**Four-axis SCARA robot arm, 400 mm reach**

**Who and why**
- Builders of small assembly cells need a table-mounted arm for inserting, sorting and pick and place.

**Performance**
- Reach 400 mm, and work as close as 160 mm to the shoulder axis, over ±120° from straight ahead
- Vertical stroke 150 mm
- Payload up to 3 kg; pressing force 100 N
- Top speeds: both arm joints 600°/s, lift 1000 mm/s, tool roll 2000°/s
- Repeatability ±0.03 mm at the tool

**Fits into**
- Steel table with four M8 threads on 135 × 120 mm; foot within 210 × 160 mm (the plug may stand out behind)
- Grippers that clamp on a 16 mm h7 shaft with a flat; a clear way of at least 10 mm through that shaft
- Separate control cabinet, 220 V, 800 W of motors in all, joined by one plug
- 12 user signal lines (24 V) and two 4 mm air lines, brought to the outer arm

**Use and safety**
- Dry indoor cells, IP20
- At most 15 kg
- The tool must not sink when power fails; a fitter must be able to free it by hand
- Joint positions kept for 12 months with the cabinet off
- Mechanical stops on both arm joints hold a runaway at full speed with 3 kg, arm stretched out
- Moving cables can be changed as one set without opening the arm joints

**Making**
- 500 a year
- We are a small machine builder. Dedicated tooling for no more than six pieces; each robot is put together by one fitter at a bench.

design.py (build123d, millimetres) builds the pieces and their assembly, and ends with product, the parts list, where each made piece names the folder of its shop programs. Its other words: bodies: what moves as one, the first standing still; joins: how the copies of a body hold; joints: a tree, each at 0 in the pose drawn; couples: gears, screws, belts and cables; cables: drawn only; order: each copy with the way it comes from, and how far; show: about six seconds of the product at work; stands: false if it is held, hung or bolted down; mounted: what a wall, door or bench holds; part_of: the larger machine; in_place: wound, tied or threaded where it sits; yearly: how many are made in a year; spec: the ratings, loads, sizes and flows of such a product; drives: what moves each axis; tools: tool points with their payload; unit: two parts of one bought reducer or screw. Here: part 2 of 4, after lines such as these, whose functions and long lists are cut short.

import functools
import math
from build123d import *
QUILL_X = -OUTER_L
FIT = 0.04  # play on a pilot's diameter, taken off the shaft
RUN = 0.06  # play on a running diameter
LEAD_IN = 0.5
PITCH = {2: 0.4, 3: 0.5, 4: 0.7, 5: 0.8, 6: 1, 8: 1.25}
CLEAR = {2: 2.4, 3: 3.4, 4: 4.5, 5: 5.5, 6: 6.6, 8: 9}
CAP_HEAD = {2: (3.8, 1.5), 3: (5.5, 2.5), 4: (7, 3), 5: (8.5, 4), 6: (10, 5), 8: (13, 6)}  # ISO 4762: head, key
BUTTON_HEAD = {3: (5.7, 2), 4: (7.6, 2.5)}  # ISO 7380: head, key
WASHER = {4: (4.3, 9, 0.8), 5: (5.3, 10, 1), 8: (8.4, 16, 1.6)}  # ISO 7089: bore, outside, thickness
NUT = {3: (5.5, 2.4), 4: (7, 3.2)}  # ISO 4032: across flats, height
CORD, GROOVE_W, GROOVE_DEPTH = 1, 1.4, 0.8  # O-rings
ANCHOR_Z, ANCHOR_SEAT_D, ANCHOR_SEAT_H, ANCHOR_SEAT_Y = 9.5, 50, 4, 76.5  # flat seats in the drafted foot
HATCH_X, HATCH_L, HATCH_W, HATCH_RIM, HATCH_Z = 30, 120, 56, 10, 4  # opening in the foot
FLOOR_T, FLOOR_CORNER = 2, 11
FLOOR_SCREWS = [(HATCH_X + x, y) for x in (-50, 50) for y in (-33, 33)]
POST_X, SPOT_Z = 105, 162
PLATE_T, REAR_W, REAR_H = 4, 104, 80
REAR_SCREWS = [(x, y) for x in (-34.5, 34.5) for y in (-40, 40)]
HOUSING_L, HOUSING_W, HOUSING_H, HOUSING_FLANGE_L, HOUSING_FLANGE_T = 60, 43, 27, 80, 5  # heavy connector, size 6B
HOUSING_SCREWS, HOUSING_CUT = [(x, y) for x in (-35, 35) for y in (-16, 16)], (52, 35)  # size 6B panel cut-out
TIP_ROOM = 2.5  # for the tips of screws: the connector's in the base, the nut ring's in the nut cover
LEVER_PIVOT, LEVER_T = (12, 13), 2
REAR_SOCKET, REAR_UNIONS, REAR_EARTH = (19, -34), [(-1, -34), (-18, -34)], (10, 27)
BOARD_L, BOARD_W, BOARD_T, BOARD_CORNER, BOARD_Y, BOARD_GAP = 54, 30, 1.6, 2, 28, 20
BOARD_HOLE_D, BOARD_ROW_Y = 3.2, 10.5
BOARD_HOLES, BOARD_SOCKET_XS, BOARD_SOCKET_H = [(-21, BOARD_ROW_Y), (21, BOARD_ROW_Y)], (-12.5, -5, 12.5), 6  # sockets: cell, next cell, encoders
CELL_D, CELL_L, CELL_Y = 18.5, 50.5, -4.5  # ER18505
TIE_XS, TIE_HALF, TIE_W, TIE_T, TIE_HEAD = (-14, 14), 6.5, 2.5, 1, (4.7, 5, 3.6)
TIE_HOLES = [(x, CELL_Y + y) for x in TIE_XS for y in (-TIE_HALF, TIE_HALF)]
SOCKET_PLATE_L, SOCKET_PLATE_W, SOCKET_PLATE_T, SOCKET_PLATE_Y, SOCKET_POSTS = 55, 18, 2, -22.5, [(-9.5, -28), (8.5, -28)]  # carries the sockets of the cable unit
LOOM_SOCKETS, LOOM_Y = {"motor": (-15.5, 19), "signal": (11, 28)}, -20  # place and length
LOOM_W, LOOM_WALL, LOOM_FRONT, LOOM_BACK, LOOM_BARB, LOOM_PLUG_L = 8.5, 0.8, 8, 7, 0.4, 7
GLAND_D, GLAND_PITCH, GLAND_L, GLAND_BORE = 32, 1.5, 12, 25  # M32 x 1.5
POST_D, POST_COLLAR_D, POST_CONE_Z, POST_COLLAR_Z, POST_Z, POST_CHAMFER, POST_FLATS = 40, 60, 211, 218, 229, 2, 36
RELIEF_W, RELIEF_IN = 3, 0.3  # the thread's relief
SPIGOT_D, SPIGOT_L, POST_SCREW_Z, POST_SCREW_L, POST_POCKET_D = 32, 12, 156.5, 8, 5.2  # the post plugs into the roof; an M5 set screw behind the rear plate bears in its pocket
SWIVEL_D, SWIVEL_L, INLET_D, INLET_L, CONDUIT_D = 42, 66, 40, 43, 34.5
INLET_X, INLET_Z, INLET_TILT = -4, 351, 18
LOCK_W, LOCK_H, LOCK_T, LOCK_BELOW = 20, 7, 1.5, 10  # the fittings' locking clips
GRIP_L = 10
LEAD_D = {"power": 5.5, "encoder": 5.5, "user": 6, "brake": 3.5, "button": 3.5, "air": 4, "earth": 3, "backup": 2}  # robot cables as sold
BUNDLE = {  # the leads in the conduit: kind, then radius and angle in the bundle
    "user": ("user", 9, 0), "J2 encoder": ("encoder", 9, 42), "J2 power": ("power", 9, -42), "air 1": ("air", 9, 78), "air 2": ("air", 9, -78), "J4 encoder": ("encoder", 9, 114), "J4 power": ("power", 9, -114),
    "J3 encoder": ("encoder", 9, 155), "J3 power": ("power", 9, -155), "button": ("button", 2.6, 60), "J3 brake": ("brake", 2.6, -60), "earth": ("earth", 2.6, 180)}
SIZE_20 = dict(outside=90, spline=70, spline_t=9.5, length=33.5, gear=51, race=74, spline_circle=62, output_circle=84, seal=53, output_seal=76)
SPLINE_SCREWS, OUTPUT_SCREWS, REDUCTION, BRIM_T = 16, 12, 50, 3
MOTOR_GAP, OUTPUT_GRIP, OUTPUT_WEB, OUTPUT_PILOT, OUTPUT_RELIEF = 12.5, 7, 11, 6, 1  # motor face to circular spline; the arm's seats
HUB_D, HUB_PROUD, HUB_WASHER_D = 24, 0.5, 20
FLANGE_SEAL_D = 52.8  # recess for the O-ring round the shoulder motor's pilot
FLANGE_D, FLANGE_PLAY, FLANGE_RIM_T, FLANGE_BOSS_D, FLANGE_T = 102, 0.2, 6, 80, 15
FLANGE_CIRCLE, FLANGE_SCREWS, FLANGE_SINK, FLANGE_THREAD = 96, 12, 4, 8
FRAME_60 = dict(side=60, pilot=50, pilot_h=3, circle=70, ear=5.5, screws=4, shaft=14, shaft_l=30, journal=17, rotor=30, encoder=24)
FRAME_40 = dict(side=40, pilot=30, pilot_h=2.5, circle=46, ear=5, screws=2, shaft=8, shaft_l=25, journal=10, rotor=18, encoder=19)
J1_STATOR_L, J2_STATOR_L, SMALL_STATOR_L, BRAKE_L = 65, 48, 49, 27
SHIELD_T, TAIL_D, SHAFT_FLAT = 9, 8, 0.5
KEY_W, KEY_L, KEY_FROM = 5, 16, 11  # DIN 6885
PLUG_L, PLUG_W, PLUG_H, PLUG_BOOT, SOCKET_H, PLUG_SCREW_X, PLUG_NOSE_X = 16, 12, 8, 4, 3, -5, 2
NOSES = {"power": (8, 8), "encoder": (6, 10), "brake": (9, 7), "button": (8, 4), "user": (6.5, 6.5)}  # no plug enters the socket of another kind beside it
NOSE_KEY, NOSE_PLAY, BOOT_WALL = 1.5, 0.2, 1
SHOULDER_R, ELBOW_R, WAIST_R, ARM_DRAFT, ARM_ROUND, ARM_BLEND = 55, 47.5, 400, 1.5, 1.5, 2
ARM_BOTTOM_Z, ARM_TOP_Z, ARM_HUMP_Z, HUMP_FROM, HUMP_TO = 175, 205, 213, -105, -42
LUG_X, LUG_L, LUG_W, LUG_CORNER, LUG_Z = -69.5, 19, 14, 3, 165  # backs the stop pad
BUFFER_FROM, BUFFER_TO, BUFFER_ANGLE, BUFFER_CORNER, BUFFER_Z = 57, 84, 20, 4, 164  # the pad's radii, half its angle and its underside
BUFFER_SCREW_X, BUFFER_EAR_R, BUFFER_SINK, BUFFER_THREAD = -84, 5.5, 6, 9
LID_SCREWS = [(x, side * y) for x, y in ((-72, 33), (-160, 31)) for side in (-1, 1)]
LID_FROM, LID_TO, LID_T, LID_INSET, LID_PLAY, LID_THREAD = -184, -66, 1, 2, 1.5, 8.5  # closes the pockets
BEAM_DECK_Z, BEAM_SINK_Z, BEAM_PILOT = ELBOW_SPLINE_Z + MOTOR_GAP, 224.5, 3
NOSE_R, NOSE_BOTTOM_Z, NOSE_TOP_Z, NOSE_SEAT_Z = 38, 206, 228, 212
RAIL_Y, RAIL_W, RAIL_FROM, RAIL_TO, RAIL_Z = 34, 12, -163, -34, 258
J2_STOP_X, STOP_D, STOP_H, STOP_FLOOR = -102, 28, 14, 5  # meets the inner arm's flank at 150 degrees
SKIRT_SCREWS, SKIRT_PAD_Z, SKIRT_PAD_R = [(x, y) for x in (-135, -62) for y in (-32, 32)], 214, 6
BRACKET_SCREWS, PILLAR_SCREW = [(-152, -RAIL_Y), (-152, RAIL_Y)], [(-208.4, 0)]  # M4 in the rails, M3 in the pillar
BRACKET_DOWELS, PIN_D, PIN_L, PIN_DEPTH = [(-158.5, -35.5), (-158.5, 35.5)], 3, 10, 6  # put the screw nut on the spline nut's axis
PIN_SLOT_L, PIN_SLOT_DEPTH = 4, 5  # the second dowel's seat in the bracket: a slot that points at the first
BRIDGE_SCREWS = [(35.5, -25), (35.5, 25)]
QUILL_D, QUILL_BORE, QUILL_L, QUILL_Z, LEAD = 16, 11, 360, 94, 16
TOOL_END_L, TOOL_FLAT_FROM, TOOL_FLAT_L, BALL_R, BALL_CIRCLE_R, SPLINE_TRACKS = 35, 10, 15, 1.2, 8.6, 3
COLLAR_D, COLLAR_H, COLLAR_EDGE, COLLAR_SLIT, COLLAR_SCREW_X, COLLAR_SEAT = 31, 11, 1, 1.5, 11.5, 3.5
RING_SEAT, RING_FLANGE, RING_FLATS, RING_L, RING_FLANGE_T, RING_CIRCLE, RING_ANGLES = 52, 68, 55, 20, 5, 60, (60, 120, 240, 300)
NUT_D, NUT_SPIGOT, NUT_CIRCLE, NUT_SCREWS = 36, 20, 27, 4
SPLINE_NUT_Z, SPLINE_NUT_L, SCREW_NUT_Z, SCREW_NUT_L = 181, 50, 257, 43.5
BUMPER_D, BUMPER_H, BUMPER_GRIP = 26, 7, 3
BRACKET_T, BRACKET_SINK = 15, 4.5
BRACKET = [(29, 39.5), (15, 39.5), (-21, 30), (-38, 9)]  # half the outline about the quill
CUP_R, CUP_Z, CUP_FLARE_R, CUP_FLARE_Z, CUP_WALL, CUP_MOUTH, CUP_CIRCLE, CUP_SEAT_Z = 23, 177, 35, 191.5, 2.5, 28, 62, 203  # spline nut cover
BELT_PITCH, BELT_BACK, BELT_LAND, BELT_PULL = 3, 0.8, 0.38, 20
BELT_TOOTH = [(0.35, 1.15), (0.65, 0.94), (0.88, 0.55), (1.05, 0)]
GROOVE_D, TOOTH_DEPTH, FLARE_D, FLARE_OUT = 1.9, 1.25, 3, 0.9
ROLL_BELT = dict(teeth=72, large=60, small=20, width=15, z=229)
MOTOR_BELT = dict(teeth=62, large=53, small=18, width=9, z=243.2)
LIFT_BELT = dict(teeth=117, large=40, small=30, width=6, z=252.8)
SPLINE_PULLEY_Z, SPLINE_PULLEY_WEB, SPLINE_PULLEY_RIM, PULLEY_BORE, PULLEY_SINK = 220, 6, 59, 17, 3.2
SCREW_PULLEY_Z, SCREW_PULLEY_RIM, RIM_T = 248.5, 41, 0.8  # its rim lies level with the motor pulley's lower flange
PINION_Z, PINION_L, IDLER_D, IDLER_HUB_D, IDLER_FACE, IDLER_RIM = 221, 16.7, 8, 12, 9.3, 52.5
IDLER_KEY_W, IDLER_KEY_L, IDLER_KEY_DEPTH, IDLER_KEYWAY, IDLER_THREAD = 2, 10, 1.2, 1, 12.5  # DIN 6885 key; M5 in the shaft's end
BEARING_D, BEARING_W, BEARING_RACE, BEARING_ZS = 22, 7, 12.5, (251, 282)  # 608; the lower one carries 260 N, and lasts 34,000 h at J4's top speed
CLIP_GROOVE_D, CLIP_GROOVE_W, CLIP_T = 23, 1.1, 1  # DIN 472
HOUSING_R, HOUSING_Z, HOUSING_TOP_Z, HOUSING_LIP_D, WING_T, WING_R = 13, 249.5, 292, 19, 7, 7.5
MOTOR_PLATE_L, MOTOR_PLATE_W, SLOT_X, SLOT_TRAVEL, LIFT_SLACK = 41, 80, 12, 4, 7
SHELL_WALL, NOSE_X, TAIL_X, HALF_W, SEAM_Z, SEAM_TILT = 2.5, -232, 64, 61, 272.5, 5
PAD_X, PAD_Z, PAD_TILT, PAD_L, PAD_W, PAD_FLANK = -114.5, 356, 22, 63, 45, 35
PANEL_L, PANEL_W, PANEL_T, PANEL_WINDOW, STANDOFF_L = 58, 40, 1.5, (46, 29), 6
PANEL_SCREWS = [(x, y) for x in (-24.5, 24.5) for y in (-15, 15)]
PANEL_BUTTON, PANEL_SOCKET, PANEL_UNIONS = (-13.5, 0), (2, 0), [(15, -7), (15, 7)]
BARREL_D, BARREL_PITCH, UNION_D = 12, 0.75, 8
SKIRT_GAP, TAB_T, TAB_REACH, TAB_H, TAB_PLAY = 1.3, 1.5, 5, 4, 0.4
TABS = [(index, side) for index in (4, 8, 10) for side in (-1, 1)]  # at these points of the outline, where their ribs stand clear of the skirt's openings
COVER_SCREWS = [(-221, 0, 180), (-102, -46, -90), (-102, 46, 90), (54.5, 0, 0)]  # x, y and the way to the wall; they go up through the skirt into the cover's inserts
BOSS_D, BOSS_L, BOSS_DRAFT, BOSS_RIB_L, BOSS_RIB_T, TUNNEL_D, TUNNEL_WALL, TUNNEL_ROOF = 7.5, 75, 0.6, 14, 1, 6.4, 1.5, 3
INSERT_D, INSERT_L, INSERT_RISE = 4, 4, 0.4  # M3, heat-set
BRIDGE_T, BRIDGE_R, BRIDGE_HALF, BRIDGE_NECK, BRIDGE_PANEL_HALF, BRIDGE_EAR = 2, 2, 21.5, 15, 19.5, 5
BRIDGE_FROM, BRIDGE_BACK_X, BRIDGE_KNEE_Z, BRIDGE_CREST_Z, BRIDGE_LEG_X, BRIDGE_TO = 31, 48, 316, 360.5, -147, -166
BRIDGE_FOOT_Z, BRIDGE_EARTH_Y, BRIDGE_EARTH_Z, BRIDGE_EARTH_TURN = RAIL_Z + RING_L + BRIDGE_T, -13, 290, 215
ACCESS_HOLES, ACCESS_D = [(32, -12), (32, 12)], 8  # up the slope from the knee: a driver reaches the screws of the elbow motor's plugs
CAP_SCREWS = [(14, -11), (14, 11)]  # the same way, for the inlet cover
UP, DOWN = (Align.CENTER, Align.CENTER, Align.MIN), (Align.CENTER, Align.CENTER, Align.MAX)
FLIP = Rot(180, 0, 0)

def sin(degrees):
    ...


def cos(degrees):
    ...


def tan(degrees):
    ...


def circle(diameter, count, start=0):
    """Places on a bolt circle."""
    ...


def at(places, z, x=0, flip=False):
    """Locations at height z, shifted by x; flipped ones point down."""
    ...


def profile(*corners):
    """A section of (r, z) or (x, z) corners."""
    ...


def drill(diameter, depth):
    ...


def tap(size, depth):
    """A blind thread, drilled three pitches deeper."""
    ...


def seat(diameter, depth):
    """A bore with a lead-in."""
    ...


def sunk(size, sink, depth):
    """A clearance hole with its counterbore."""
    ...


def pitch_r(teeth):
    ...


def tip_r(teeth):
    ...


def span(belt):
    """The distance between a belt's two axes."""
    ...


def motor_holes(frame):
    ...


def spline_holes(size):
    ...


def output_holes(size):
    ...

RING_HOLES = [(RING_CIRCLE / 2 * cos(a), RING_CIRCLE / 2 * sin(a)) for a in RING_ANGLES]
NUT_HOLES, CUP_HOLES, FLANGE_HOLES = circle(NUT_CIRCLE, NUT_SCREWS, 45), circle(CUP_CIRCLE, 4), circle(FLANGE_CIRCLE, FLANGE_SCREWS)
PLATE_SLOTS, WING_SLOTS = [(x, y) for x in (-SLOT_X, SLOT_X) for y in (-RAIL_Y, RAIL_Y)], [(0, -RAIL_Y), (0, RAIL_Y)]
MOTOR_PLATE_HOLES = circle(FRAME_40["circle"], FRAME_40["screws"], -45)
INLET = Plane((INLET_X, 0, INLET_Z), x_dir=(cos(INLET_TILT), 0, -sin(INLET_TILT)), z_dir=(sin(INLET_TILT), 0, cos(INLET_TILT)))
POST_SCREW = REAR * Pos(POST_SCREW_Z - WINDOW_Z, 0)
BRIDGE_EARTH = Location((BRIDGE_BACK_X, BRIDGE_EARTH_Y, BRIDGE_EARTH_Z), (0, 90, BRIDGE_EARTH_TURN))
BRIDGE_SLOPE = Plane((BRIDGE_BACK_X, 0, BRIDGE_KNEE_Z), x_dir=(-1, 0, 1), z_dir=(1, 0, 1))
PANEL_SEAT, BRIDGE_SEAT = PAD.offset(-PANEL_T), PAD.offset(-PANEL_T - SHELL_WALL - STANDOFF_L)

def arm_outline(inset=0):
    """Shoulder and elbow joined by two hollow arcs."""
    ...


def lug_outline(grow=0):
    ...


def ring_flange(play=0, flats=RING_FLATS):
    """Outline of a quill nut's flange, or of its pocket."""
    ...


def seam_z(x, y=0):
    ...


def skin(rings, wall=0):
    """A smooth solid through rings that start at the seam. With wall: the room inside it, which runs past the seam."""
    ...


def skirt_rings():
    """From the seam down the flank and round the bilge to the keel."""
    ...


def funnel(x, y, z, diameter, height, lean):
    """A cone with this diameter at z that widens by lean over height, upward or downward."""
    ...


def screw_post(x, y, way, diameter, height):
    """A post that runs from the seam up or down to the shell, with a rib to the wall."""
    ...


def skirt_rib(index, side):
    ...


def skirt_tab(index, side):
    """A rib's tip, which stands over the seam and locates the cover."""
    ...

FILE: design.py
@functools.cache
def skirt_forms():
    """The skirt's outside, the room in it, and the openings through it."""
    seats = SKIRT_PAD_Z - SHELL_WALL
    with BuildPart() as outside:
        add(skin(skirt_rings()))
        add([funnel(x, y, seats, 7, -5, 10) for x, y in SKIRT_SCREWS], mode=Mode.SUBTRACT)
        add([funnel(x, y, seam_z(x) - TUNNEL_ROOF, TUNNEL_D, -65, BOSS_DRAFT) for x, y, _ in COVER_SCREWS], mode=Mode.SUBTRACT)
    with BuildPart() as room:
        add(skin(skirt_rings(), SHELL_WALL))
        add([funnel(x, y, SKIRT_PAD_Z, 2 * SKIRT_PAD_R - 1, -3, 10) for x, y in SKIRT_SCREWS], mode=Mode.SUBTRACT)
        add([form(*tab) for tab in TABS for form in (skirt_rib, skirt_tab)], mode=Mode.SUBTRACT)
        add([screw_post(*spot, TUNNEL_D + 2 * TUNNEL_WALL, -BOSS_L) for spot in COVER_SCREWS], mode=Mode.SUBTRACT)
    rounds = [(0, ELBOW_R, 228), (QUILL_X, NOSE_R, 230), (J2_STOP_X, STOP_D / 2, 214)]
    openings = [funnel(x, 0, top, 2 * (radius + SKIRT_GAP), NOSE_BOTTOM_Z - top, 1) for x, radius, top in rounds]
    holes = [(x, y, SKIRT_PAD_Z) for x, y in SKIRT_SCREWS] + [(x, y, seam_z(x)) for x, y, _ in COVER_SCREWS]
    return outside.part, room.part, openings + [funnel(x, y, z + 0.5, CLEAR[3], -4, 1) for x, y, z in holes]


def make_skirt():
    outside, room, openings = skirt_forms()
    with BuildPart() as skirt:
        add(outside)
        add([room, *openings], mode=Mode.SUBTRACT)
        add([skirt_tab(*tab) for tab in TABS])
    return skirt.part


# ---------------------------------------------------------------- Turned and milled pieces


def make_motor_flange():
    """Joins the shoulder's motor and reducer, and stands on the base's deck."""
    rim, boss, bore, spline, c = (FLANGE_D - FLANGE_PLAY) / 2, FLANGE_BOSS_D / 2, FRAME_60["pilot"] / 2, SIZE_20["spline"] / 2, LEAD_IN
    with BuildPart() as flange:
        revolve(profile((bore, 0), (rim - c, 0), (rim, c), (rim, FLANGE_RIM_T), (boss, FLANGE_RIM_T), (boss, FLANGE_T), (spline + c, FLANGE_T), (spline, FLANGE_T - c), (spline, MOTOR_GAP), (bore, MOTOR_GAP)))
        with Locations(FLIP):
            drill(FLANGE_SEAL_D, GROOVE_DEPTH)
        with Locations(at(FLANGE_HOLES, FLANGE_RIM_T)):
            drill(CLEAR[3], FLANGE_RIM_T)
        with Locations(at(spline_holes(SIZE_20), 0, flip=True)):
            sunk(3, FLANGE_SINK, MOTOR_GAP)
        with Locations(at(motor_holes(FRAME_60), 0, flip=True)):
            tap(4, FLANGE_THREAD)
    return flange.part


def make_conduit_post():
    """The foot of the cable unit: it takes the swivel fitting in M32 x 1.5, and plugs into the base without turning."""
    thread, spigot, bore, stem, collar = GLAND_D / 2, (SPIGOT_D - FIT) / 2, GLAND_BORE / 2, POST_D / 2, POST_COLLAR_D / 2
    cone, under, top, edge = POST_CONE_Z - SPOT_Z, POST_COLLAR_Z - SPOT_Z, POST_Z - SPOT_Z, POST_CHAMFER
    end = top - GLAND_L - 1
    with BuildPart() as post:
        revolve(profile((bore + 1, -SPIGOT_L), (spigot - 1, -SPIGOT_L), (spigot, 1 - SPIGOT_L), (spigot, 0), (stem, 0), (stem, cone),
                        (collar - edge, under), (collar, under + edge), (collar, top - edge), (collar - edge, top), (thread, top), (thread, end), (thread + RELIEF_IN, end),
                        (thread + RELIEF_IN, end - RELIEF_W), (bore, end - RELIEF_W), (bore, 1 - SPIGOT_L)))
        with Locations(Pos(-POST_X, 0, -SPOT_Z) * POST_SCREW):
            drill(POST_POCKET_D, POST_SCREW_L)
        with BuildSketch():
            Circle(collar)
            add(hexagon(POST_FLATS), mode=Mode.SUBTRACT)
        extrude(amount=cone, mode=Mode.SUBTRACT)
    return post.part


def nut_cover_section():
    top, ring_z = NOSE_BOTTOM_Z - CUP_Z, NOSE_SEAT_Z + RING_FLANGE_T - RING_L - 0.5 - CUP_Z
    pilot, inner, mouth = RING_SEAT / 2 + 0.1, CUP_R - 3, CUP_MOUTH / 2
    with BuildSketch(Plane.XZ) as section:
        Polygon((mouth, 0), (CUP_R, 0), (CUP_R, CUP_FLARE_Z - CUP_Z), (CUP_FLARE_R, top - 4), (CUP_FLARE_R, top), (pilot + LEAD_IN, top), (pilot, top - LEAD_IN), (pilot, ring_z), (inner, ring_z), (inner, CUP_WALL), (mouth, CUP_WALL), align=None)
        fillet(section.vertices().filter_by(lambda v: v.X == CUP_R and v.Y > 0), 8)
        fillet(section.vertices().filter_by(lambda v: v.X == CUP_R and v.Y == 0), 2)
    return section.sketch


def make_nut_cover():
    """The white cup under the nose, centred on the spline nut's outer ring."""
    with BuildPart() as cup:
        revolve(nut_cover_section())
        with Locations(at(CUP_HOLES, 0, flip=True)):
            sunk(3, CUP_SEAT_Z - CUP_Z, NOSE_BOTTOM_Z - CUP_Z)
        with Locations(at(RING_HOLES, NOSE_BOTTOM_Z - CUP_Z)):
            drill(CLEAR[4], TIP_ROOM)
    return cup.part


def make_stop_collar():
    with BuildPart() as collar:
        Cylinder(COLLAR_D / 2, COLLAR_H, align=UP)
        chamfer(collar.edges().filter_by(GeomType.CIRCLE), COLLAR_EDGE)
        with Locations((0, 0, COLLAR_H), Location((0, 0, 0), (180, 0, 0))):
            seat(QUILL_D, COLLAR_H)
        Box(COLLAR_D, COLLAR_SLIT, COLLAR_H, align=(Align.MIN, Align.CENTER, Align.MIN), mode=Mode.SUBTRACT)
        with Locations(Location((COLLAR_SCREW_X, COLLAR_D / 2, COLLAR_H / 2), (-90, 0, 0))):
            sunk(4, COLLAR_D / 2 - COLLAR_SEAT, COLLAR_D / 2)
            drill(4, COLLAR_D)
    return collar.part


def bracket_outline():
    with BuildSketch() as outline:
        Polygon(*BRACKET, *[(x, -y) for x, y in reversed(BRACKET)], align=None)
        fillet(outline.vertices(), 5)
    return outline.sketch


def make_nut_bracket():
    """Carries the screw nut above the pulleys, on both rails and the nose pillar; two dowels locate it, one in a hole and one in a slot."""
    with BuildPart() as bracket:
        extrude(bracket_outline(), BRACKET_T)
        with Locations((0, 0, BRACKET_T)):
            seat(RING_SEAT, BRACKET_T)
        with Locations(at(RING_HOLES, BRACKET_T)):
            drill(4, BRACKET_T)
        with Locations(at(BRACKET_SCREWS, BRACKET_T, -QUILL_X)):
            sunk(4, BRACKET_SINK, BRACKET_T)
        with Locations(at(PILLAR_SCREW, BRACKET_T, -QUILL_X)):
            sunk(3, BRACKET_SINK, BRACKET_T)
        with Locations(at(BRACKET_DOWELS[:1], BRACKET_T, -QUILL_X)):
            drill(PIN_D, BRACKET_T)
        with BuildSketch():
            with Locations(at(BRACKET_DOWELS[1:], 0, -QUILL_X)):
                SlotOverall(PIN_SLOT_L, PIN_D, rotation=90)
        extrude(amount=PIN_SLOT_DEPTH, mode=Mode.SUBTRACT)
    return bracket.part


def wing_outline():
    hub = HOUSING_R + 0.5
    lean = math.degrees(math.asin((hub - WING_R) / RAIL_Y))
    with BuildSketch() as outline:
        with BuildLine():
            root, tip = (hub * cos(lean), hub * sin(lean)), (WING_R * cos(lean), RAIL_Y + WING_R * sin(lean))
            ThreePointArc((root[0], -root[1]), (hub, 0), root)
            Line(root, tip)
            ThreePointArc(tip, (0, RAIL_Y + WING_R), (-tip[0], tip[1]))
            Line((-tip[0], tip[1]), (-root[0], root[1]))
            ThreePointArc((-root[0], root[1]), (-hub, 0), (-root[0], -root[1]))
            Line((-root[0], -root[1]), (-tip[0], -tip[1]))
            ThreePointArc((-tip[0], -tip[1]), (0, -RAIL_Y - WING_R), (tip[0], -tip[1]))
            Line((tip[0], -tip[1]), (root[0], -root[1]))
        make_face()
    return outline.sketch


def make_idler_housing():
    """Holds the roll drive's intermediate shaft, and slides on the rails to tension its belt."""
    bottom, top, clip = HOUSING_Z - RAIL_Z, HOUSING_TOP_Z - RAIL_Z, BEARING_ZS[1] + BEARING_W - RAIL_Z
    with BuildPart() as housing:
        extrude(wing_outline(), WING_T)
        with BuildSketch():
            with Locations(WING_SLOTS):
                SlotCenterToCenter(SLOT_TRAVEL, CLEAR[4])
        extrude(amount=WING_T, mode=Mode.SUBTRACT)
        with Locations((0, 0, top)):
            Cylinder(HOUSING_R, top - bottom, align=DOWN)
            seat(BEARING_D, HOUSING_TOP_Z - BEARING_ZS[0])
            drill(HOUSING_LIP_D, top - bottom)
        with Locations((0, 0, clip + CLIP_GROOVE_W)):
            drill(CLIP_GROOVE_D, CLIP_GROOVE_W)
    return housing.part


def grooves(teeth):
    """Centres of a pulley's round grooves; one lies on -x."""
    return circle(2 * (tip_r(teeth) - TOOTH_DEPTH) + GROOVE_D, teeth, 180)


def flares(teeth):
    return circle(2 * (tip_r(teeth) + FLARE_OUT), teeth, 180)


def toothed(teeth, z=0):
    with BuildSketch(Plane.XY.offset(z)) as wheel:
        Circle(tip_r(teeth))
        with Locations(grooves(teeth)):
            Circle(GROOVE_D / 2, mode=Mode.SUBTRACT)
        with Locations(flares(teeth)):
            Circle(FLARE_D / 2, mode=Mode.SUBTRACT)
    return wheel.sketch


def make_spline_pulley():
    """A cup over the spline nut's top, with a rim under the belt."""
    depth, rim = SPLINE_NUT_Z + SPLINE_NUT_L - SPLINE_PULLEY_Z, PINION_Z - SPLINE_PULLEY_Z
    with BuildPart() as pulley:
        Cylinder(SPLINE_PULLEY_RIM / 2, rim, align=UP)
        extrude(toothed(ROLL_BELT["large"], rim), depth + SPLINE_PULLEY_WEB - rim)
        with Locations(FLIP):
            seat(NUT_D, depth)
            drill(PULLEY_BORE, depth + SPLINE_PULLEY_WEB)
        with Locations(at(NUT_HOLES, depth + SPLINE_PULLEY_WEB)):
            sunk(3, PULLEY_SINK, SPLINE_PULLEY_WEB)
    return pulley.part


def make_screw_pulley():
    """Hangs under the screw nut, with a rim under the belt."""
    height = SCREW_NUT_Z - SCREW_PULLEY_Z
    with BuildPart() as pulley:
        Cylinder(SCREW_PULLEY_RIM / 2, RIM_T, align=UP)
        extrude(toothed(LIFT_BELT["large"], RIM_T), height - RIM_T)
        with Locations((0, 0, height)):
            seat(NUT_SPIGOT, BUMPER_GRIP + 0.5)
            drill(PULLEY_BORE, height)
        with Locations(at(NUT_HOLES, 0, flip=True)):
            sunk(3, PULLEY_SINK, height)
    return pulley.part


IDLER_PULLEY_Z = PINION_Z + PINION_L
IDLER_PULLEY_L = BEARING_ZS[0] - IDLER_PULLEY_Z
IDLER_KEY_Z = IDLER_PULLEY_Z + IDLER_PULLEY_L / 2
IDLER_L = BEARING_ZS[1] + BEARING_W - 0.3 - PINION_Z


def make_idler_pulley():
    """Its rim carries the first belt, and guides the second from above."""
    with BuildPart() as pulley:
        Cylinder(IDLER_RIM / 2, RIM_T, align=UP)
        extrude(toothed(MOTOR_BELT["large"], RIM_T), IDLER_FACE)
        with Locations((0, 0, IDLER_PULLEY_L)):
            Cylinder(IDLER_HUB_D / 2, IDLER_PULLEY_L, align=DOWN)
        with Locations(FLIP):
            seat(IDLER_D, IDLER_PULLEY_L)
        Box(IDLER_D / 2 + IDLER_KEYWAY, IDLER_KEY_W, IDLER_PULLEY_L, align=(Align.MIN, Align.CENTER, Align.MIN), mode=Mode.SUBTRACT)
    return pulley.part


def key_slot(width, length, x, z):
    """Outline of a round-ended key that stands along z on the plane at x."""
    with BuildSketch(Plane.YZ.offset(x)) as slot:
        with Locations((0, z)):
            SlotOverall(length, width, rotation=90)
    return slot.sketch


def make_idler_shaft():
    """The second stage's pinion is cut on the shaft; the first stage's pulley stands on it."""
    with BuildPart() as shaft:
        extrude(toothed(ROLL_BELT["small"]), PINION_L)
        Cylinder(IDLER_D / 2, IDLER_L, align=UP)
        chamfer(shaft.edges().sort_by(Axis.Z)[-1], LEAD_IN)
        extrude(key_slot(IDLER_KEY_W, IDLER_KEY_L, IDLER_D / 2 - IDLER_KEY_DEPTH, IDLER_KEY_Z - PINION_Z), 2, mode=Mode.SUBTRACT)
        with Locations((0, 0, IDLER_L)):
            tap(5, IDLER_THREAD)
    return shaft.part


def stop_pad_outline():
    """A sector about the shoulder's axis, so that its ends meet the stop screws squarely, with an ear for its screw."""
    with BuildSketch() as outline:
        with BuildLine():
            inner, outer = [CenterArc((0, 0), radius, 180 - BUFFER_ANGLE, 2 * BUFFER_ANGLE) for radius in (BUFFER_FROM, BUFFER_TO)]
            Line(inner @ 0, outer @ 0)
            Line(inner @ 1, outer @ 1)
        make_face()
        with Locations((BUFFER_SCREW_X, 0)):
            Circle(BUFFER_EAR_R)
        fillet(outline.vertices().filter_by(lambda v: abs(v.Y) > 1), BUFFER_CORNER)
    return outline.sketch


def make_stop_pad():
    """Urethane, 55 Shore D, pushed over the inner arm's lug and held by one screw."""
    with BuildPart() as pad:
        with BuildSketch():
            add(stop_pad_outline())
            with Locations((LUG_X, 0)):
                add(lug_outline(RUN), mode=Mode.SUBTRACT)
        extrude(amount=ARM_BOTTOM_Z - BUFFER_Z)
        with Locations(at([(BUFFER_SCREW_X, 0)], 0, flip=True)):
            sunk(3, BUFFER_SINK, ARM_BOTTOM_Z - BUFFER_Z)
    return pad.part


def make_tube(bore, outside, length):
    with BuildPart() as tube:
        Cylinder(outside / 2, length, align=UP)
        Cylinder(bore / 2, length, align=UP, mode=Mode.SUBTRACT)
    return tube.part


SPACER_L = BEARING_ZS[1] - BEARING_ZS[0] - BEARING_W
INNER_SPACER, OUTER_SPACER = (IDLER_D + 0.2, IDLER_HUB_D), (HOUSING_LIP_D, BEARING_D - 0.2)


def make_inner_spacer():
    return make_tube(*INNER_SPACER, SPACER_L)


def make_outer_spacer():
    return make_tube(*OUTER_SPACER, SPACER_L)


# ---------------------------------------------------------------- Sheet metal


def make_hub_washer():
    """Clamps a wave generator against its motor shaft's shoulder."""
    return make_tube(CLEAR[5], HUB_WASHER_D, PLATE_T)


def make_floor_plate():
    with BuildPart() as plate:
        with BuildSketch():
            RectangleRounded(HATCH_L + 2 * HATCH_RIM - 1, HATCH_W + 2 * HATCH_RIM - 1, FLOOR_CORNER - 0.5)
        extrude(amount=FLOOR_T)
        with Locations(at(FLOOR_SCREWS, FLOOR_T, -HATCH_X)):
            drill(CLEAR[3], FLOOR_T)
    return plate.part


def make_arm_lid():
    """Closes the inner arm's underside, and is notched round the stop pad."""
    with BuildPart() as lid:
        with BuildSketch() as outline:
            add(Pos(0, 0, -ARM_BOTTOM_Z) * arm_outline(LID_INSET))
            with Locations(((LID_FROM + LID_TO) / 2, 0)):
                Rectangle(LID_TO - LID_FROM, 2 * SHOULDER_R, mode=Mode.INTERSECT)
            pad = stop_pad_outline().bounding_box()
            with Locations(pad.center()):
                Rectangle(pad.size.X + 2 * LID_PLAY, pad.size.Y + 2 * LID_PLAY, mode=Mode.SUBTRACT)
            fillet(outline.vertices(), 4)
        extrude(amount=LID_T)
        with Locations(at(LID_SCREWS, LID_T)):
            drill(CLEAR[3], LID_T)
    return lid.part


BOARD_POSTS = [(x, y + BOARD_Y) for x, y in BOARD_HOLES]


def make_rear_plate():
    with BuildPart() as plate:
        with BuildSketch():
            RectangleRounded(REAR_H, REAR_W, 3)
            RectangleRounded(*HOUSING_CUT, 2, mode=Mode.SUBTRACT)
        extrude(amount=PLATE_T)
        for places, diameter in ((REAR_SCREWS, CLEAR[4]), (BOARD_POSTS + SOCKET_POSTS, CLEAR[3]), ([REAR_SOCKET], BARREL_D + 0.2), (REAR_UNIONS, UNION_D + 0.2), (HOUSING_SCREWS + [REAR_EARTH], 4)):
            with Locations(at(places, PLATE_T)):
                drill(diameter, PLATE_T)
    return plate.part


def make_socket_plate():
    """Stands on two standoffs behind the rear plate, and comes out with it."""
    with BuildPart() as plate:
        with BuildSketch():
            with Locations((0, SOCKET_PLATE_Y)):
                RectangleRounded(SOCKET_PLATE_L, SOCKET_PLATE_W, 2)
            for x, length in LOOM_SOCKETS.values():
                with Locations((x, LOOM_Y)):
                    Rectangle(length + NOSE_PLAY, LOOM_W + NOSE_PLAY, mode=Mode.SUBTRACT)
            with Locations(SOCKET_POSTS):
                Circle(CLEAR[3] / 2, mode=Mode.SUBTRACT)
        extrude(amount=SOCKET_PLATE_T)
    return plate.part


def make_user_panel():
    with BuildPart() as panel:
        with BuildSketch():
            RectangleRounded(PANEL_L, PANEL_W, 3.5)
        extrude(amount=PANEL_T)
        for places, diameter in ((PANEL_SCREWS, CLEAR[3]), ([PANEL_BUTTON, PANEL_SOCKET], BARREL_D + 0.2), (PANEL_UNIONS, UNION_D + 0.2)):
            with Locations(at(places, PANEL_T)):
                drill(diameter, PANEL_T)
    return panel.part


def make_motor_plate():
    """Carries a 40 mm motor and slides on the rails to tension its belt."""
    with BuildPart() as plate:
        with BuildSketch():
            RectangleRounded(MOTOR_PLATE_L, MOTOR_PLATE_W + 2, 2)
            with Locations(PLATE_SLOTS):
                SlotCenterToCenter(SLOT_TRAVEL, CLEAR[4], mode=Mode.SUBTRACT)
            Circle(FRAME_40["pilot"] / 2 + 0.1, mode=Mode.SUBTRACT)
        extrude(amount=PLATE_T)
        with Locations(at(MOTOR_PLATE_HOLES, PLATE_T)):
            drill(4, PLATE_T)
    return plate.part

def bridge_flats():
    """The bridge's flats from its rear foot to its front foot: plane, length, outline, and angle and width of the bend that follows."""
    lines = [((BRIDGE_FROM, BEAM_DECK_Z), 0), ((BRIDGE_BACK_X, 0), 90), ((BRIDGE_BACK_X, BRIDGE_KNEE_Z), 135), ((INLET_X, INLET_Z), 180 - INLET_TILT), ((0, BRIDGE_CREST_Z), 180),
             ((BRIDGE_SEAT.origin.X, BRIDGE_SEAT.origin.Z), 180 + PAD_TILT), ((BRIDGE_LEG_X, 0), 270), ((BRIDGE_TO, BRIDGE_FOOT_Z), 180)]
    axes = [Axis((x, 0, z), (cos(heading), 0, sin(heading))) for (x, z), heading in lines]
    corners = [axes[0].position, *[a.intersect(b) for a, b in zip(axes, axes[1:])], axes[-1].position]
    angles = [b[1] - a[1] for a, b in zip(lines, lines[1:])] + [0]
    setbacks = [0] + [(BRIDGE_R + BRIDGE_T * (a > 0)) * tan(abs(a) / 2) for a in angles]
    wide, neck, seat_half = BRIDGE_HALF, BRIDGE_NECK, BRIDGE_PANEL_HALF
    ear, fork = BRIDGE_SCREWS[1][1] + BRIDGE_EAR, RING_HOLES[0][1] + BRIDGE_EAR
    edges = [[(0, ear), (2 * BRIDGE_EAR, ear), (2 * BRIDGE_EAR + 1, wide), (None, wide)], [(0, wide), (None, wide)], [(0, wide), (None, wide)], [(0, wide), (-8, wide), (-1, neck), (None, neck)],
             [(0, neck), (None, neck)], [(0, neck), (1, neck), (7, seat_half), (None, seat_half)], [(0, seat_half), (2, seat_half), (10, neck), (None, neck)], [(0, neck), (2, neck), (6, fork), (None, fork)]]
    flats = []
    for k, (axis, edge) in enumerate(zip(axes, edges)):
        plane = Plane(corners[k] + axis.direction * setbacks[k], x_dir=axis.direction, z_dir=(-axis.direction.Z, 0, axis.direction.X))
        length = (corners[k + 1] - corners[k]).length - setbacks[k] - setbacks[k + 1]
        half = [(length if s is None else s % length, y) for s, y in edge]
        here = lambda x, y, z: tuple(plane.to_local_coords(Vector(x, y, z)))[:2]
        with BuildSketch() as flat:
            Polygon(*[(s, -y) for s, y in half], *reversed(half), align=None)
            if k == 0:
                fillet(flat.vertices().filter_by(lambda v: abs(v.Y) == ear), 2)
                with Locations([here(x, y, BEAM_DECK_Z) for x, y in BRIDGE_SCREWS]):
                    Circle(CLEAR[4] / 2, mode=Mode.SUBTRACT)
            if k == 3:
                with Locations(here(*INLET.origin)):
                    Circle(GLAND_D / 2 + 0.25, mode=Mode.SUBTRACT)
            if k == 5:
                with Locations(here(*BRIDGE_SEAT.origin)):
                    RectangleRounded(PANEL_WINDOW[0] - 3, PANEL_WINDOW[1] - 4, 7, mode=Mode.SUBTRACT)
            if k == 7:
                with Locations(here(QUILL_X, 0, BRIDGE_FOOT_Z)):
                    Circle(NUT_D / 2 + 2, mode=Mode.SUBTRACT)
                fillet(flat.vertices().filter_by(lambda v: v.X > 5), 2)
                with Locations([here(QUILL_X + x, y, BRIDGE_FOOT_Z) for x, y in RING_HOLES if x > 0]):
                    Circle(2.5, mode=Mode.SUBTRACT)
        flats.append((plane, length, flat.sketch, angles[k], 2 * half[-1][1]))
    return flats


def make_bridge():
    flats = bridge_flats()
    with BuildPart() as bridge:
        for plane, length, outline, angle, width in flats:
            extrude(plane * outline, BRIDGE_T, dir=plane.z_dir)
            if angle:
                edge = Plane(plane.from_local_coords((length, 0, BRIDGE_T / 2)), x_dir=(0, 1, 0), z_dir=plane.x_dir)
                centre = plane.from_local_coords((length, 0, BRIDGE_T + BRIDGE_R if angle > 0 else -BRIDGE_R))
                revolve(Face.make_rect(width, BRIDGE_T, edge), Axis(centre, (0, -math.copysign(1, angle), 0)), abs(angle))
        with Locations([BRIDGE_SEAT * Pos(x, y) for x, y in PANEL_SCREWS]):
            drill(CLEAR[3], BRIDGE_T)
        for places, diameter in ((ACCESS_HOLES, ACCESS_D), (CAP_SCREWS, 3)):
            with Locations([BRIDGE_SLOPE * Pos(x, y) for x, y in places]):
                drill(diameter, BRIDGE_T)
        with Locations(BRIDGE_EARTH):
            drill(CLEAR[4], BRIDGE_T)
    return bridge.part


def make_battery_board():
    """Keeps the four encoders' turn counts while the cabinet is off."""
    with BuildPart() as board:
        with BuildSketch():
            RectangleRounded(BOARD_L, BOARD_W, BOARD_CORNER)
            with Locations(*BOARD_HOLES, *TIE_HOLES):
                Circle(BOARD_HOLE_D / 2, mode=Mode.SUBTRACT)
        extrude(amount=BOARD_T)
    return board.part


# ---------------------------------------------------------------- Bought: fasteners and seals


def hexagon(flats, z=0):
    with BuildSketch(Plane.XY.offset(z)) as shape:
        RegularPolygon(flats / 2, 6, major_radius=False, rotation=30)
    return shape.sketch


def shank(size, length):
    tip = 0.7 * PITCH[size]
    return [(0, -length), (size / 2 - tip, -length), (size / 2, tip - length), (size / 2, 0)]


@functools.cache
def make_cap_screw(size, length):
    head, key = CAP_HEAD[size]
    with BuildPart() as screw:
        revolve(profile(*shank(size, length), (head / 2, 0), (head / 2, 0.9 * size), (0.45 * head, size), (0, size)))
        extrude(hexagon(key, size), -0.55 * size, mode=Mode.SUBTRACT)
    return screw.part


def make_anchor_screw():
    # M8 x 30; the end that lies in the table is left off
    with BuildPart() as screw:
        add(make_cap_screw(8, 30))
        split(bisect_by=Plane.XY.offset(-ANCHOR_Z - WASHER[8][2]))
    return screw.part


@functools.cache
def make_button_screw(size, length):
    (head, key), height = BUTTON_HEAD[size], 0.55 * size
    with BuildPart() as screw:
        revolve(profile(*shank(size, length), (head / 2, 0), (head / 2, 0.15 * height), (0.42 * head, 0.6 * height), (0.25 * head, height), (0, height)))
        extrude(hexagon(key, height), -0.65 * height, mode=Mode.SUBTRACT)
    return screw.part


@functools.cache
def make_set_screw(size, length):
    with BuildPart() as screw:
        revolve(profile(*shank(size, length), (0, 0)))
        extrude(hexagon(size / 2), -0.4 * length, mode=Mode.SUBTRACT)
    return screw.part


def make_standoff(length, stud=0):
    with BuildPart() as standoff:
        extrude(hexagon(5.5), length)
        with Locations((0, 0, length)):
            drill(3, length - 1.5 * bool(stud))
        if stud:
            Cylinder(1.5, stud, align=DOWN)
    return standoff.part


def make_nut(thread, flats, height):
    with BuildPart() as nut:
        extrude(hexagon(flats), -height)
        drill(thread, height)
    return nut.part


def make_hexagon_nut(size):
    flats, height = NUT[size]
    with BuildPart() as nut:
        extrude(hexagon(flats), height)
        revolve(profile((size / 2, 0), (flats / 2, 0), (flats / 2 + height / 2, height / 2), (flats / 2, height), (size / 2, height)), mode=Mode.INTERSECT)
    return nut.part


def make_key(width, length, edge):
    with BuildPart() as key:
        with BuildSketch():
            SlotOverall(length, width)
        extrude(amount=width)
        chamfer(key.faces().sort_by(Axis.Z)[0].edges() + key.faces().sort_by(Axis.Z)[-1].edges(), edge)
    return key.part


def make_dowel():
    with BuildPart() as dowel:
        Cylinder(PIN_D / 2, PIN_L, align=UP)
        chamfer(dowel.edges().filter_by(GeomType.CIRCLE), 0.3)
    return dowel.part


def make_insert():
    with BuildPart() as insert:
        Cylinder(INSERT_D / 2, INSERT_L, align=DOWN)
        drill(3, INSERT_L)
    return insert.part


def make_cell():
    with BuildPart() as cell:
        Cylinder(CELL_D / 2, CELL_L)
        fillet(cell.edges().filter_by(GeomType.CIRCLE), 1)
    return cell.part


def make_cable_tie():
    """Closed round the cell and through two holes of the board; z = 0 is the board's underside, where the head lies."""
    r, inner = CELL_D / 2, TIE_HALF - TIE_T / 2
    with BuildPart() as tie:
        with BuildSketch(Plane.YZ) as loop:
            with BuildLine():
                Polyline((-inner, BOARD_T), (-inner, 0), (inner, 0), (inner, BOARD_T))
                round_cell = CenterArc((0, BOARD_T + r), r, -20, 220)
                Line((inner, BOARD_T), round_cell @ 0)
                Line(round_cell @ 1, (-inner, BOARD_T))
            inside = make_face()
            offset(amount=TIE_T)
            add(inside, mode=Mode.SUBTRACT)
        extrude(loop.sketch, TIE_W / 2, both=True)
        Box(*TIE_HEAD, align=DOWN)
    return tie.part


def make_o_ring(bore, cord=CORD):
    with BuildPart() as ring_:
        Torus((bore + cord) / 2, cord / 2)
    return ring_.part


def make_circlip():
    outer, lug, gap = CLIP_GROOVE_D / 2, 4.2, 5
    with BuildPart() as clip:
        with BuildSketch():
            Circle(outer)
            with Locations((0, -0.4)):
                Circle(outer - 1.8, mode=Mode.SUBTRACT)
            with PolarLocations(outer - lug / 2 - 0.3, 2, -125, 140):
                Circle(lug / 2)
                Circle(1, mode=Mode.SUBTRACT)
            Rectangle(gap, 2 * outer, align=(Align.CENTER, Align.MAX), mode=Mode.SUBTRACT)
        extrude(amount=CLIP_T)
    return clip.part


def make_stop_bush():
    """Urethane on a steel core, round the head of a stop screw."""
    with BuildPart() as bush:
        Cylinder(STOP_D / 2, STOP_H, align=UP)
        chamfer(bush.edges().sort_by(Axis.Z)[-1], 0.8)
        with Locations((0, 0, STOP_H)):
            drill(CAP_HEAD[8][0] + 0.4, STOP_H - STOP_FLOOR)
            drill(CLEAR[8], STOP_H)
    return bush.part


def make_bumper():
    with BuildPart() as bumper:
        Cylinder(BUMPER_D / 2, BUMPER_H, align=UP)
        chamfer(bumper.edges().sort_by(Axis.Z)[-1], 1)
        with Locations(FLIP):
            drill(NUT_SPIGOT - 0.6, BUMPER_GRIP)
            drill(PULLEY_BORE, BUMPER_H)
    return bumper.part


# ---------------------------------------------------------------- Bought: reducers; z = 0 is the circular spline's face


def seal_groove(bore):
    """Section of an O-ring's groove, cut down from z = 0."""
    middle = (bore + CORD) / 2
    return profile((middle - GROOVE_W / 2, 0), (middle + GROOVE_W / 2, 0), (middle + GROOVE_W / 2, -GROOVE_DEPTH), (middle - GROOVE_W / 2, -GROOVE_DEPTH))


def raceway(size, play):
    """The line along which the crossed rollers run, from the bottom up."""
    r, z = size["race"] / 2 + play, (size["spline_t"] + size["length"]) / 2
    return [(r, z - 2.5), (r + 2.5, z), (r, z + 2.5)]


def make_circular_spline(size):
    bore, outside, top = size["gear"] / 2, (size["spline"] - FIT) / 2, size["spline_t"]
    with BuildPart() as spline:
        revolve(profile((bore, 0), (outside - LEAD_IN, 0), (outside, LEAD_IN), (outside, top), (bore, top)))
        revolve(FLIP * seal_groove(size["seal"]), mode=Mode.SUBTRACT)
        with Locations(at(spline_holes(size), top)):
            drill(CLEAR[3], top)
    return spline.part


def make_inner_race(size):
    bore, outside, bottom, top = size["gear"] / 2 + 1, size["race"] / 2, size["spline_t"], size["length"] - BRIM_T - 1
    with BuildPart() as race:
        revolve(profile((bore, bottom), (outside, bottom), *raceway(size, 0), (outside, top), (bore, top)))
        with Locations(at(spline_holes(size), bottom, flip=True)):
            drill(3, 9)
    return race.part


def make_outer_race(size):
    bore, outside, bottom, top = (size["race"] + RUN) / 2, (size["outside"] - FIT) / 2, size["spline_t"] + 2.5, size["length"] - BRIM_T
    with BuildPart() as race:
        revolve(profile((outside, bottom), (outside, top), (bore, top), *reversed(raceway(size, RUN / 2)), (bore, bottom)))
        with Locations(at(output_holes(size), top)):
            drill(3, 8)
    return race.part


def make_flexspline(size):
    tube, outside, top, brim = size["gear"] / 2 - 0.2, (size["outside"] - FIT) / 2, size["length"], size["race"] / 2 - 1
    with BuildPart() as spline:
        revolve(profile((tube - 0.6, 0.5), (tube, 0.5), (tube, top - BRIM_T), (outside, top - BRIM_T), (outside, top - LEAD_IN), (outside - LEAD_IN, top), (brim, top), (brim, top - BRIM_T + 0.6), (tube - 0.6, top - BRIM_T + 0.6)))
        revolve(Pos(0, 0, top) * seal_groove(size["output_seal"]), mode=Mode.SUBTRACT)
        with Locations(at(output_holes(size), top)):
            drill(CLEAR[3], BRIM_T)
    return spline.part


HUB_FROM, HUB_TO = FRAME_60["pilot_h"] + 1 - MOTOR_GAP, FRAME_60["shaft_l"] + HUB_PROUD - MOTOR_GAP


def make_wave_generator(size):
    """Hub, cam and flexible bearing; the bore is 14 H7 with a DIN 6885 keyway."""
    bore, hub, cam, top = FRAME_60["shaft"] / 2, HUB_D / 2, size["gear"] / 2 - 0.85, size["spline_t"] - 0.5  # the oval cam is drawn round, at its mean size
    with BuildPart() as wave:
        revolve(profile((bore + LEAD_IN, HUB_FROM), (hub, HUB_FROM), (hub, 1), (cam, 1), (cam, top), (hub, top), (hub, HUB_TO), (bore, HUB_TO), (bore, HUB_FROM + LEAD_IN)))
        Box(bore + 2.3, KEY_W, 4 * HUB_TO, align=(Align.MIN, Align.CENTER, Align.CENTER), mode=Mode.SUBTRACT)
    return wave.part


# ---------------------------------------------------------------- Bought: servo motors; z = 0 is the flange, the shaft points up


def motor_outline(frame, z, fluted=True):
    """A square with cut corners; flutes along them let a key reach the flange's screws."""
    with BuildSketch(Plane.XY.offset(z)) as outline:
        Rectangle(frame["side"], frame["side"])
        Circle(frame["circle"] / 2 + 4.5, mode=Mode.INTERSECT)
        if fluted:
            with PolarLocations(frame["circle"] / 2 + 4, 4, 45):
                SlotCenterToCenter(8, 9, mode=Mode.SUBTRACT)
    return outline.sketch


def nose(kind, play=0):
    """Outline of a plug's nose, keyed by one cut corner."""
    with BuildSketch() as outline:
        Rectangle(*[side - play for side in NOSES[kind]])
        chamfer(outline.vertices().sort_by(Axis((0, 0, 0), (1, 1, 0)))[-1], NOSE_KEY)
    return outline.sketch


def boot(mouth, kind, length):
    """The sleeve in which a lead leaves its plug along x."""
    with Locations(mouth * Rot(0, 90, 0)):
        Cylinder(LEAD_D[kind] / 2 + BOOT_WALL, length, align=DOWN)
        drill(LEAD_D[kind] + 0.3, PLUG_BOOT + 2)


def socket(place, kind):
    """A keyed socket on a motor, with the thread for its plug's screw."""
    with Locations(place):
        Box(PLUG_L, PLUG_W, SOCKET_H, align=UP)
    extrude(place * Pos(PLUG_NOSE_X, 0) * nose(kind), SOCKET_H, mode=Mode.SUBTRACT)
    with Locations(place * Pos(PLUG_SCREW_X, 0, SOCKET_H)):
        drill(2, 5.5)


def make_plug(kind):
    """An angled motor plug, standing on its socket's base; the cable leaves along x."""
    with BuildPart() as plug:
        with Locations((0, 0, SOCKET_H)):
            Box(PLUG_L, PLUG_W, PLUG_H, align=UP)
        fillet(plug.edges().filter_by(Axis.Z), 1.5)
        extrude(Pos(PLUG_NOSE_X, 0, SOCKET_H) * nose(kind, NOSE_PLAY), 0.3 - SOCKET_H)
        boot(Pos(PLUG_L / 2 + PLUG_BOOT, 0, SOCKET_H + PLUG_H / 2), kind, PLUG_BOOT)
        with Locations((PLUG_SCREW_X, 0, SOCKET_H + PLUG_H)):
            drill(CLEAR[2], PLUG_H)
    return plug.part


# Sockets, from the rear face of the part that carries them
TAIL_SOCKETS = {kind: Location((-21, y, 0), (180, 0, 0)) for kind, y in (("power", -12), ("encoder", 12))}
POWER_SOCKET = Location((-3, FRAME_40["side"] / 2, 7), (-90, 0, 0))
ENCODER_SOCKET = Location((0, -FRAME_40["side"] / 2, 9.5), (90, 0, 90))
BRAKE_SOCKET = Location((0, FRAME_40["side"] / 2, 8), (-90, 0, 0))


def make_stator(frame, length):
    """Housing, end shields and winding."""
    with BuildPart() as stator:
        extrude(motor_outline(frame, 0, fluted=False), -frame["ear"])
        extrude(motor_outline(frame, 0), -length)
        Cylinder((frame["pilot"] - FIT) / 2, frame["pilot_h"], align=UP)
        chamfer(stator.edges().sort_by(Axis.Z)[-1], LEAD_IN)
        with Locations(at(motor_holes(frame), 0)):
            drill(CLEAR[4], frame["ear"])
        with Locations((0, 0, frame["pilot_h"])):
            drill(frame["journal"] + RUN, frame["pilot_h"] + SHIELD_T)
            drill(TAIL_D + RUN, frame["pilot_h"] + length)
        with Locations((0, 0, -SHIELD_T)):
            drill(frame["rotor"] + 1, length - 2 * SHIELD_T)
        if frame is FRAME_40:
            socket(Pos(0, 0, -length) * POWER_SOCKET, "power")
    return stator.part


def make_rotor(frame, length, brake=0):
    """Shaft, magnets and the encoder's disc. The 14 mm shaft is keyed and tapped, the 8 mm shaft has a flat."""
    shaft, journal, drum, tail = frame["shaft"] / 2 - 0.01, frame["journal"] / 2, frame["rotor"] / 2, TAIL_D / 2
    tip, shoulder, front, back, end = frame["shaft_l"], frame["pilot_h"] + 1, -SHIELD_T - 0.05, SHIELD_T + 0.05 - length, -length - brake - 8
    with BuildPart() as rotor:
        revolve(profile((0, tip), (0, end), (drum - 2, end), (drum - 2, end + 1), (tail, end + 1), (tail, back), (drum, back), (drum, front), (journal, front), (journal, shoulder), (shaft, shoulder), (shaft, tip - LEAD_IN), (shaft - LEAD_IN, tip)))
        if frame is FRAME_60:
            extrude(key_slot(KEY_W, KEY_L, frame["shaft"] / 2 - 3, KEY_FROM + KEY_L / 2), 4, mode=Mode.SUBTRACT)
            with Locations((0, 0, tip)):
                drill(5, 11)
        else:
            with Locations((frame["shaft"] / 2 - SHAFT_FLAT, 0, tip)):
                Box(2, frame["shaft"], tip - shoulder - 2, align=(Align.MIN, Align.CENTER, Align.MAX), mode=Mode.SUBTRACT)
        if brake:
            with Locations((0, 0, -length - 4)):
                Cylinder(drum + 3, 3, align=DOWN)
    return rotor.part


def make_encoder(frame):
    with BuildPart() as cap:
        extrude(motor_outline(frame, 0), -frame["encoder"])
        drill(frame["rotor"], 11)
        for kind, place in TAIL_SOCKETS.items() if frame is FRAME_60 else [("encoder", ENCODER_SOCKET)]:
            socket(Pos(0, 0, -frame["encoder"]) * place, kind)
    return cap.part


def make_brake():
    """Spring-applied; 24 V frees its disc."""
    with BuildPart() as brake:
        extrude(motor_outline(FRAME_40, 0), -BRAKE_L)
        drill(FRAME_40["rotor"] + 8, 7.2)
        drill(TAIL_D + 1, BRAKE_L)
        socket(Pos(0, 0, -BRAKE_L) * BRAKE_SOCKET, "brake")
    return brake.part


# ---------------------------------------------------------------- Bought: quill, belts and motor pulleys

TRACKS = circle(2 * BALL_CIRCLE_R, SPLINE_TRACKS)


def make_quill():
    """Hollow shaft with a right-hand ball track and three straight ones, which run out at both ends for the spline nut; the tool end is 16 h7 with a flat."""
    path = Helix(LEAD, LEAD, BALL_CIRCLE_R)
    with BuildPart() as turn:
        with BuildSketch(Plane.XZ):
            with Locations((BALL_CIRCLE_R, 0)):
                Circle(BALL_R + 0.15)
        sweep(path=path, is_frenet=True)
    with BuildPart() as quill:
        with Locations(Rot(0, 0, 45)):
            Cylinder(QUILL_D / 2, QUILL_L, align=UP)
        chamfer(quill.edges().filter_by(GeomType.CIRCLE), LEAD_IN)
        for k in range(math.ceil((QUILL_L - TOOL_END_L - COLLAR_H) / LEAD)):
            add(Pos(0, 0, TOOL_END_L + COLLAR_H + 1 + k * LEAD) * turn.part, mode=Mode.SUBTRACT, clean=False)
        with Locations(at(TRACKS, QUILL_L)):
            drill(2 * BALL_R, QUILL_L)
        with Locations((0, 0, QUILL_L)):
            drill(QUILL_BORE, QUILL_L)
        with Locations((1 - QUILL_D / 2, 0, TOOL_FLAT_FROM)):
            Box(2, QUILL_D, TOOL_FLAT_L, align=(Align.MAX, Align.CENTER, Align.MIN), mode=Mode.SUBTRACT)
    return quill.part


def nut_race(z, play):
    """The two ball rows of a nut's own bearing, from the bottom of its ring at z upward."""
    r = NUT_D / 2 + play - FIT / 2
    return [p for row in (z + 5, z + RING_L - 5) for p in ((r, row - 2), (r + 2, row), (r, row + 2))]


def make_nut_ring():
    """The flanged outer ring in which either nut turns; z = 0 is under the flange."""
    bore, outside, bottom = (NUT_D - FIT + RUN) / 2, (RING_SEAT - FIT) / 2, RING_FLANGE_T - RING_L
    with BuildPart() as ring_:
        extrude(ring_flange(), RING_FLANGE_T)
        revolve(profile((0, bottom), (outside - LEAD_IN, bottom), (outside, bottom + LEAD_IN), (outside, 0), (0, 0)))
        revolve(profile((0, bottom), (bore, bottom), *nut_race(bottom, RUN / 2), (bore, RING_FLANGE_T), (0, RING_FLANGE_T)), mode=Mode.SUBTRACT)
        with Locations(at(RING_HOLES, RING_FLANGE_T)):
            drill(CLEAR[4], RING_FLANGE_T)
    return ring_.part


def make_quill_nut(length, ring_z, splined):
    """Spline nut (pulley on top, bumper below) or screw nut (pulley below, bumper on top)."""
    bore, outside, spigot = (QUILL_D + RUN) / 2, (NUT_D - FIT) / 2, (NUT_SPIGOT - FIT) / 2
    top = [] if splined else [(spigot, length), (spigot, length + BUMPER_GRIP), (bore, length + BUMPER_GRIP)]
    with BuildPart() as nut:
        revolve(profile((bore, -BUMPER_GRIP), (spigot, -BUMPER_GRIP), (spigot, 0), (outside, 0), *nut_race(ring_z, 0), (outside, length - LEAD_IN), (outside - LEAD_IN, length), *top, (bore, length)))
        with Locations(at(NUT_HOLES, length * splined, flip=not splined)):
            drill(3, 7)
        if splined:
            with Locations(at(TRACKS, 5)):
                Cylinder(BALL_R - RUN / 2, length - 10, align=UP)
    return nut.part


def make_belt(belt):
    """Round its large pulley at the origin and its small one along x; a tooth lies on -x."""
    large, small, distance = pitch_r(belt["large"]), pitch_r(belt["small"]), span(belt)
    lean = math.asin((large - small) / distance)
    first, run = large * (math.pi / 2 + lean), distance * math.cos(lean)

    def spot(s, out):
        """The point s along the upper half from -x, and out from the pitch line."""
        if s < first:
            return -(large + out) * math.cos(s / large), (large + out) * math.sin(s / large)
        if s < first + run:
            return (large + out) * math.sin(lean) + (s - first) * math.cos(lean), (large + out) * math.cos(lean) - (s - first) * math.sin(lean)
        a = math.pi / 2 - lean - (s - first - run) / small
        return distance + (small + out) * math.cos(a), (small + out) * math.sin(a)

    half, tooth = belt["teeth"] * BELT_PITCH / 2, [(-u, depth) for u, depth in reversed(BELT_TOOTH)] + BELT_TOOTH
    inside = [spot(s, -BELT_LAND - depth) for k in range(belt["teeth"]) for u, depth in tooth if 0 < (s := k * BELT_PITCH + u) < half]
    a, b = spot(first, BELT_BACK), spot(first + run, BELT_BACK)
    with BuildPart() as loop:
        with BuildSketch():
            with BuildLine():
                Line(a, b)
                ThreePointArc(b, spot(half, BELT_BACK), (b[0], -b[1]))
                Line((b[0], -b[1]), (a[0], -a[1]))
                ThreePointArc((a[0], -a[1]), spot(0, BELT_BACK), a)
            make_face()
            Polygon(*[(x, -y) for x, y in inside], *reversed(inside), align=None, mode=Mode.SUBTRACT)
        extrude(amount=belt["width"] / 2, both=True)
    return loop.part


LIFT_PINION = dict(teeth=LIFT_BELT["small"], face=7, flange=32, flanges=2, hub=20, hub_l=7.5, screw=4, turn=180 / LIFT_BELT["small"])
ROLL_PINION = dict(teeth=MOTOR_BELT["small"], face=10.3, flange=20, flanges=1, hub=18, hub_l=6, screw=3, turn=0)
PINION_FLANGE_T = 1.2


def pinion_screws(pinion):
    """Where its two set screws' tips bear: on the shaft's flat and a quarter turn on."""
    z, r = -pinion["face"] / 2 - PINION_FLANGE_T - pinion["hub_l"] / 2, FRAME_40["shaft"] / 2
    return [Rot(0, 0, turn) * Location((tip, 0, z), (0, 90, 0)) for turn, tip in ((0, r - SHAFT_FLAT), (90, r - 0.01))]


def make_motor_pulley(pinion):
    """z = 0 is the middle of the teeth; the hub lies below, and a single flange on its side."""
    half = pinion["face"] / 2
    with BuildPart() as pulley:
        extrude(Rot(0, 0, pinion["turn"]) * toothed(pinion["teeth"]), half, both=True)
        with Locations([Location((0, 0, -half), (180, 0, 0)), Pos(0, 0, half)][: pinion["flanges"]]):
            Cylinder(pinion["flange"] / 2, PINION_FLANGE_T, align=UP)
        with Locations((0, 0, -half - PINION_FLANGE_T)):
            Cylinder(pinion["hub"] / 2, pinion["hub_l"], align=DOWN)
        Cylinder(FRAME_40["shaft"] / 2, 60, mode=Mode.SUBTRACT)
        with Locations([place * Pos(0, 0, 9) for place in pinion_screws(pinion)]):
            drill(pinion["screw"], 10)
    return pulley.part


# ---------------------------------------------------------------- Bought: conduit fittings and connectors


def make_conduit_fitting(outside, length):
    """M32 x 1.5 below z = 0, a waist with spanner flats, and a locking ring round the conduit's socket."""
    r, bore, mouth, floor = outside / 2, GLAND_BORE / 2, CONDUIT_D / 2 + 0.25, length - 24
    with BuildPart() as fitting:
        revolve(profile((bore, -GLAND_L), (GLAND_D / 2 - 1, -GLAND_L), (GLAND_D / 2, 1 - GLAND_L), (GLAND_D / 2, 0), (r - 0.5, 0), (r - 0.5, floor - 4), (r, floor - 3), (r, length - 17), (r + 1, length - 16),
                        (r + 1, length - 3), (r + 1.5, length - 2.5), (r + 1.5, length - 1), (r + 0.5, length), (mouth, length), (mouth, floor), (bore, floor - 4)))
        with Locations((0, 0, floor - 10)):
            with PolarLocations(r + 1, 6, 30):
                Box(5, outside, 8, mode=Mode.SUBTRACT)
        add(make_locking_clip(outside, length), mode=Mode.SUBTRACT)
    return fitting.part


def make_locking_clip(outside, length):
    """Lies in its fitting's locking ring, and holds the conduit by a corrugation; only its back is drawn."""
    r = outside / 2 + 1.3
    with BuildPart() as clip:
        with BuildSketch(Plane.XY.offset(length - LOCK_BELOW)):
            Circle(r)
            Circle(r - LOCK_T, mode=Mode.SUBTRACT)
            Rectangle(LOCK_W, outside, align=(Align.CENTER, Align.MAX), mode=Mode.INTERSECT)
        extrude(amount=LOCK_H / 2, both=True)
    return clip.part


def make_cable_grip():
    """A slit rubber insert that is squeezed into a fitting's bore and holds each lead."""
    with BuildPart() as grip:
        with BuildSketch():
            Circle(GLAND_BORE / 2 + 0.4)
            for kind, radius, angle in BUNDLE.values():
                with PolarLocations(radius, 1, angle):
                    Circle(LEAD_D[kind] / 2, mode=Mode.SUBTRACT)
        extrude(amount=GRIP_L)
    return grip.part


def make_connector_housing():
    with BuildPart() as housing:
        for length, height in ((HOUSING_FLANGE_L, HOUSING_FLANGE_T), (HOUSING_L, HOUSING_H)):
            with BuildSketch():
                RectangleRounded(length, HOUSING_W, 4)
                RectangleRounded(*HOUSING_CUT, 2, mode=Mode.SUBTRACT)
            extrude(amount=height)
        with Locations(at(HOUSING_SCREWS, HOUSING_FLANGE_T)):
            drill(CLEAR[4], HOUSING_FLANGE_T)
        with Locations([Location((side * LEVER_PIVOT[0], side * end * HOUSING_W / 2, LEVER_PIVOT[1]), (-90 * side * end, 0, 0)) for side in (-1, 1) for end in (-1, 1)]):
            Cylinder(3, LEVER_T + 3, align=UP)
    return housing.part


def make_connector_insert():
    """A frame with the earth contact and two modules: 12 contacts for the motors, 25 for the signals."""
    with BuildPart() as insert:
        with BuildSketch():
            RectangleRounded(*HOUSING_CUT, 2)
        extrude(amount=HOUSING_H - 3)
        with BuildSketch(Plane.XY.offset(HOUSING_H - 3)):
            for x, pitch, columns, rows in ((-11, 5.5, 3, 4), (11, 3.5, 5, 5)):
                with Locations((x, 0)):
                    with GridLocations(pitch, pitch, columns, rows):
                        Rectangle(pitch / 2, pitch / 2)
        extrude(amount=-8, mode=Mode.SUBTRACT)
    return insert.part
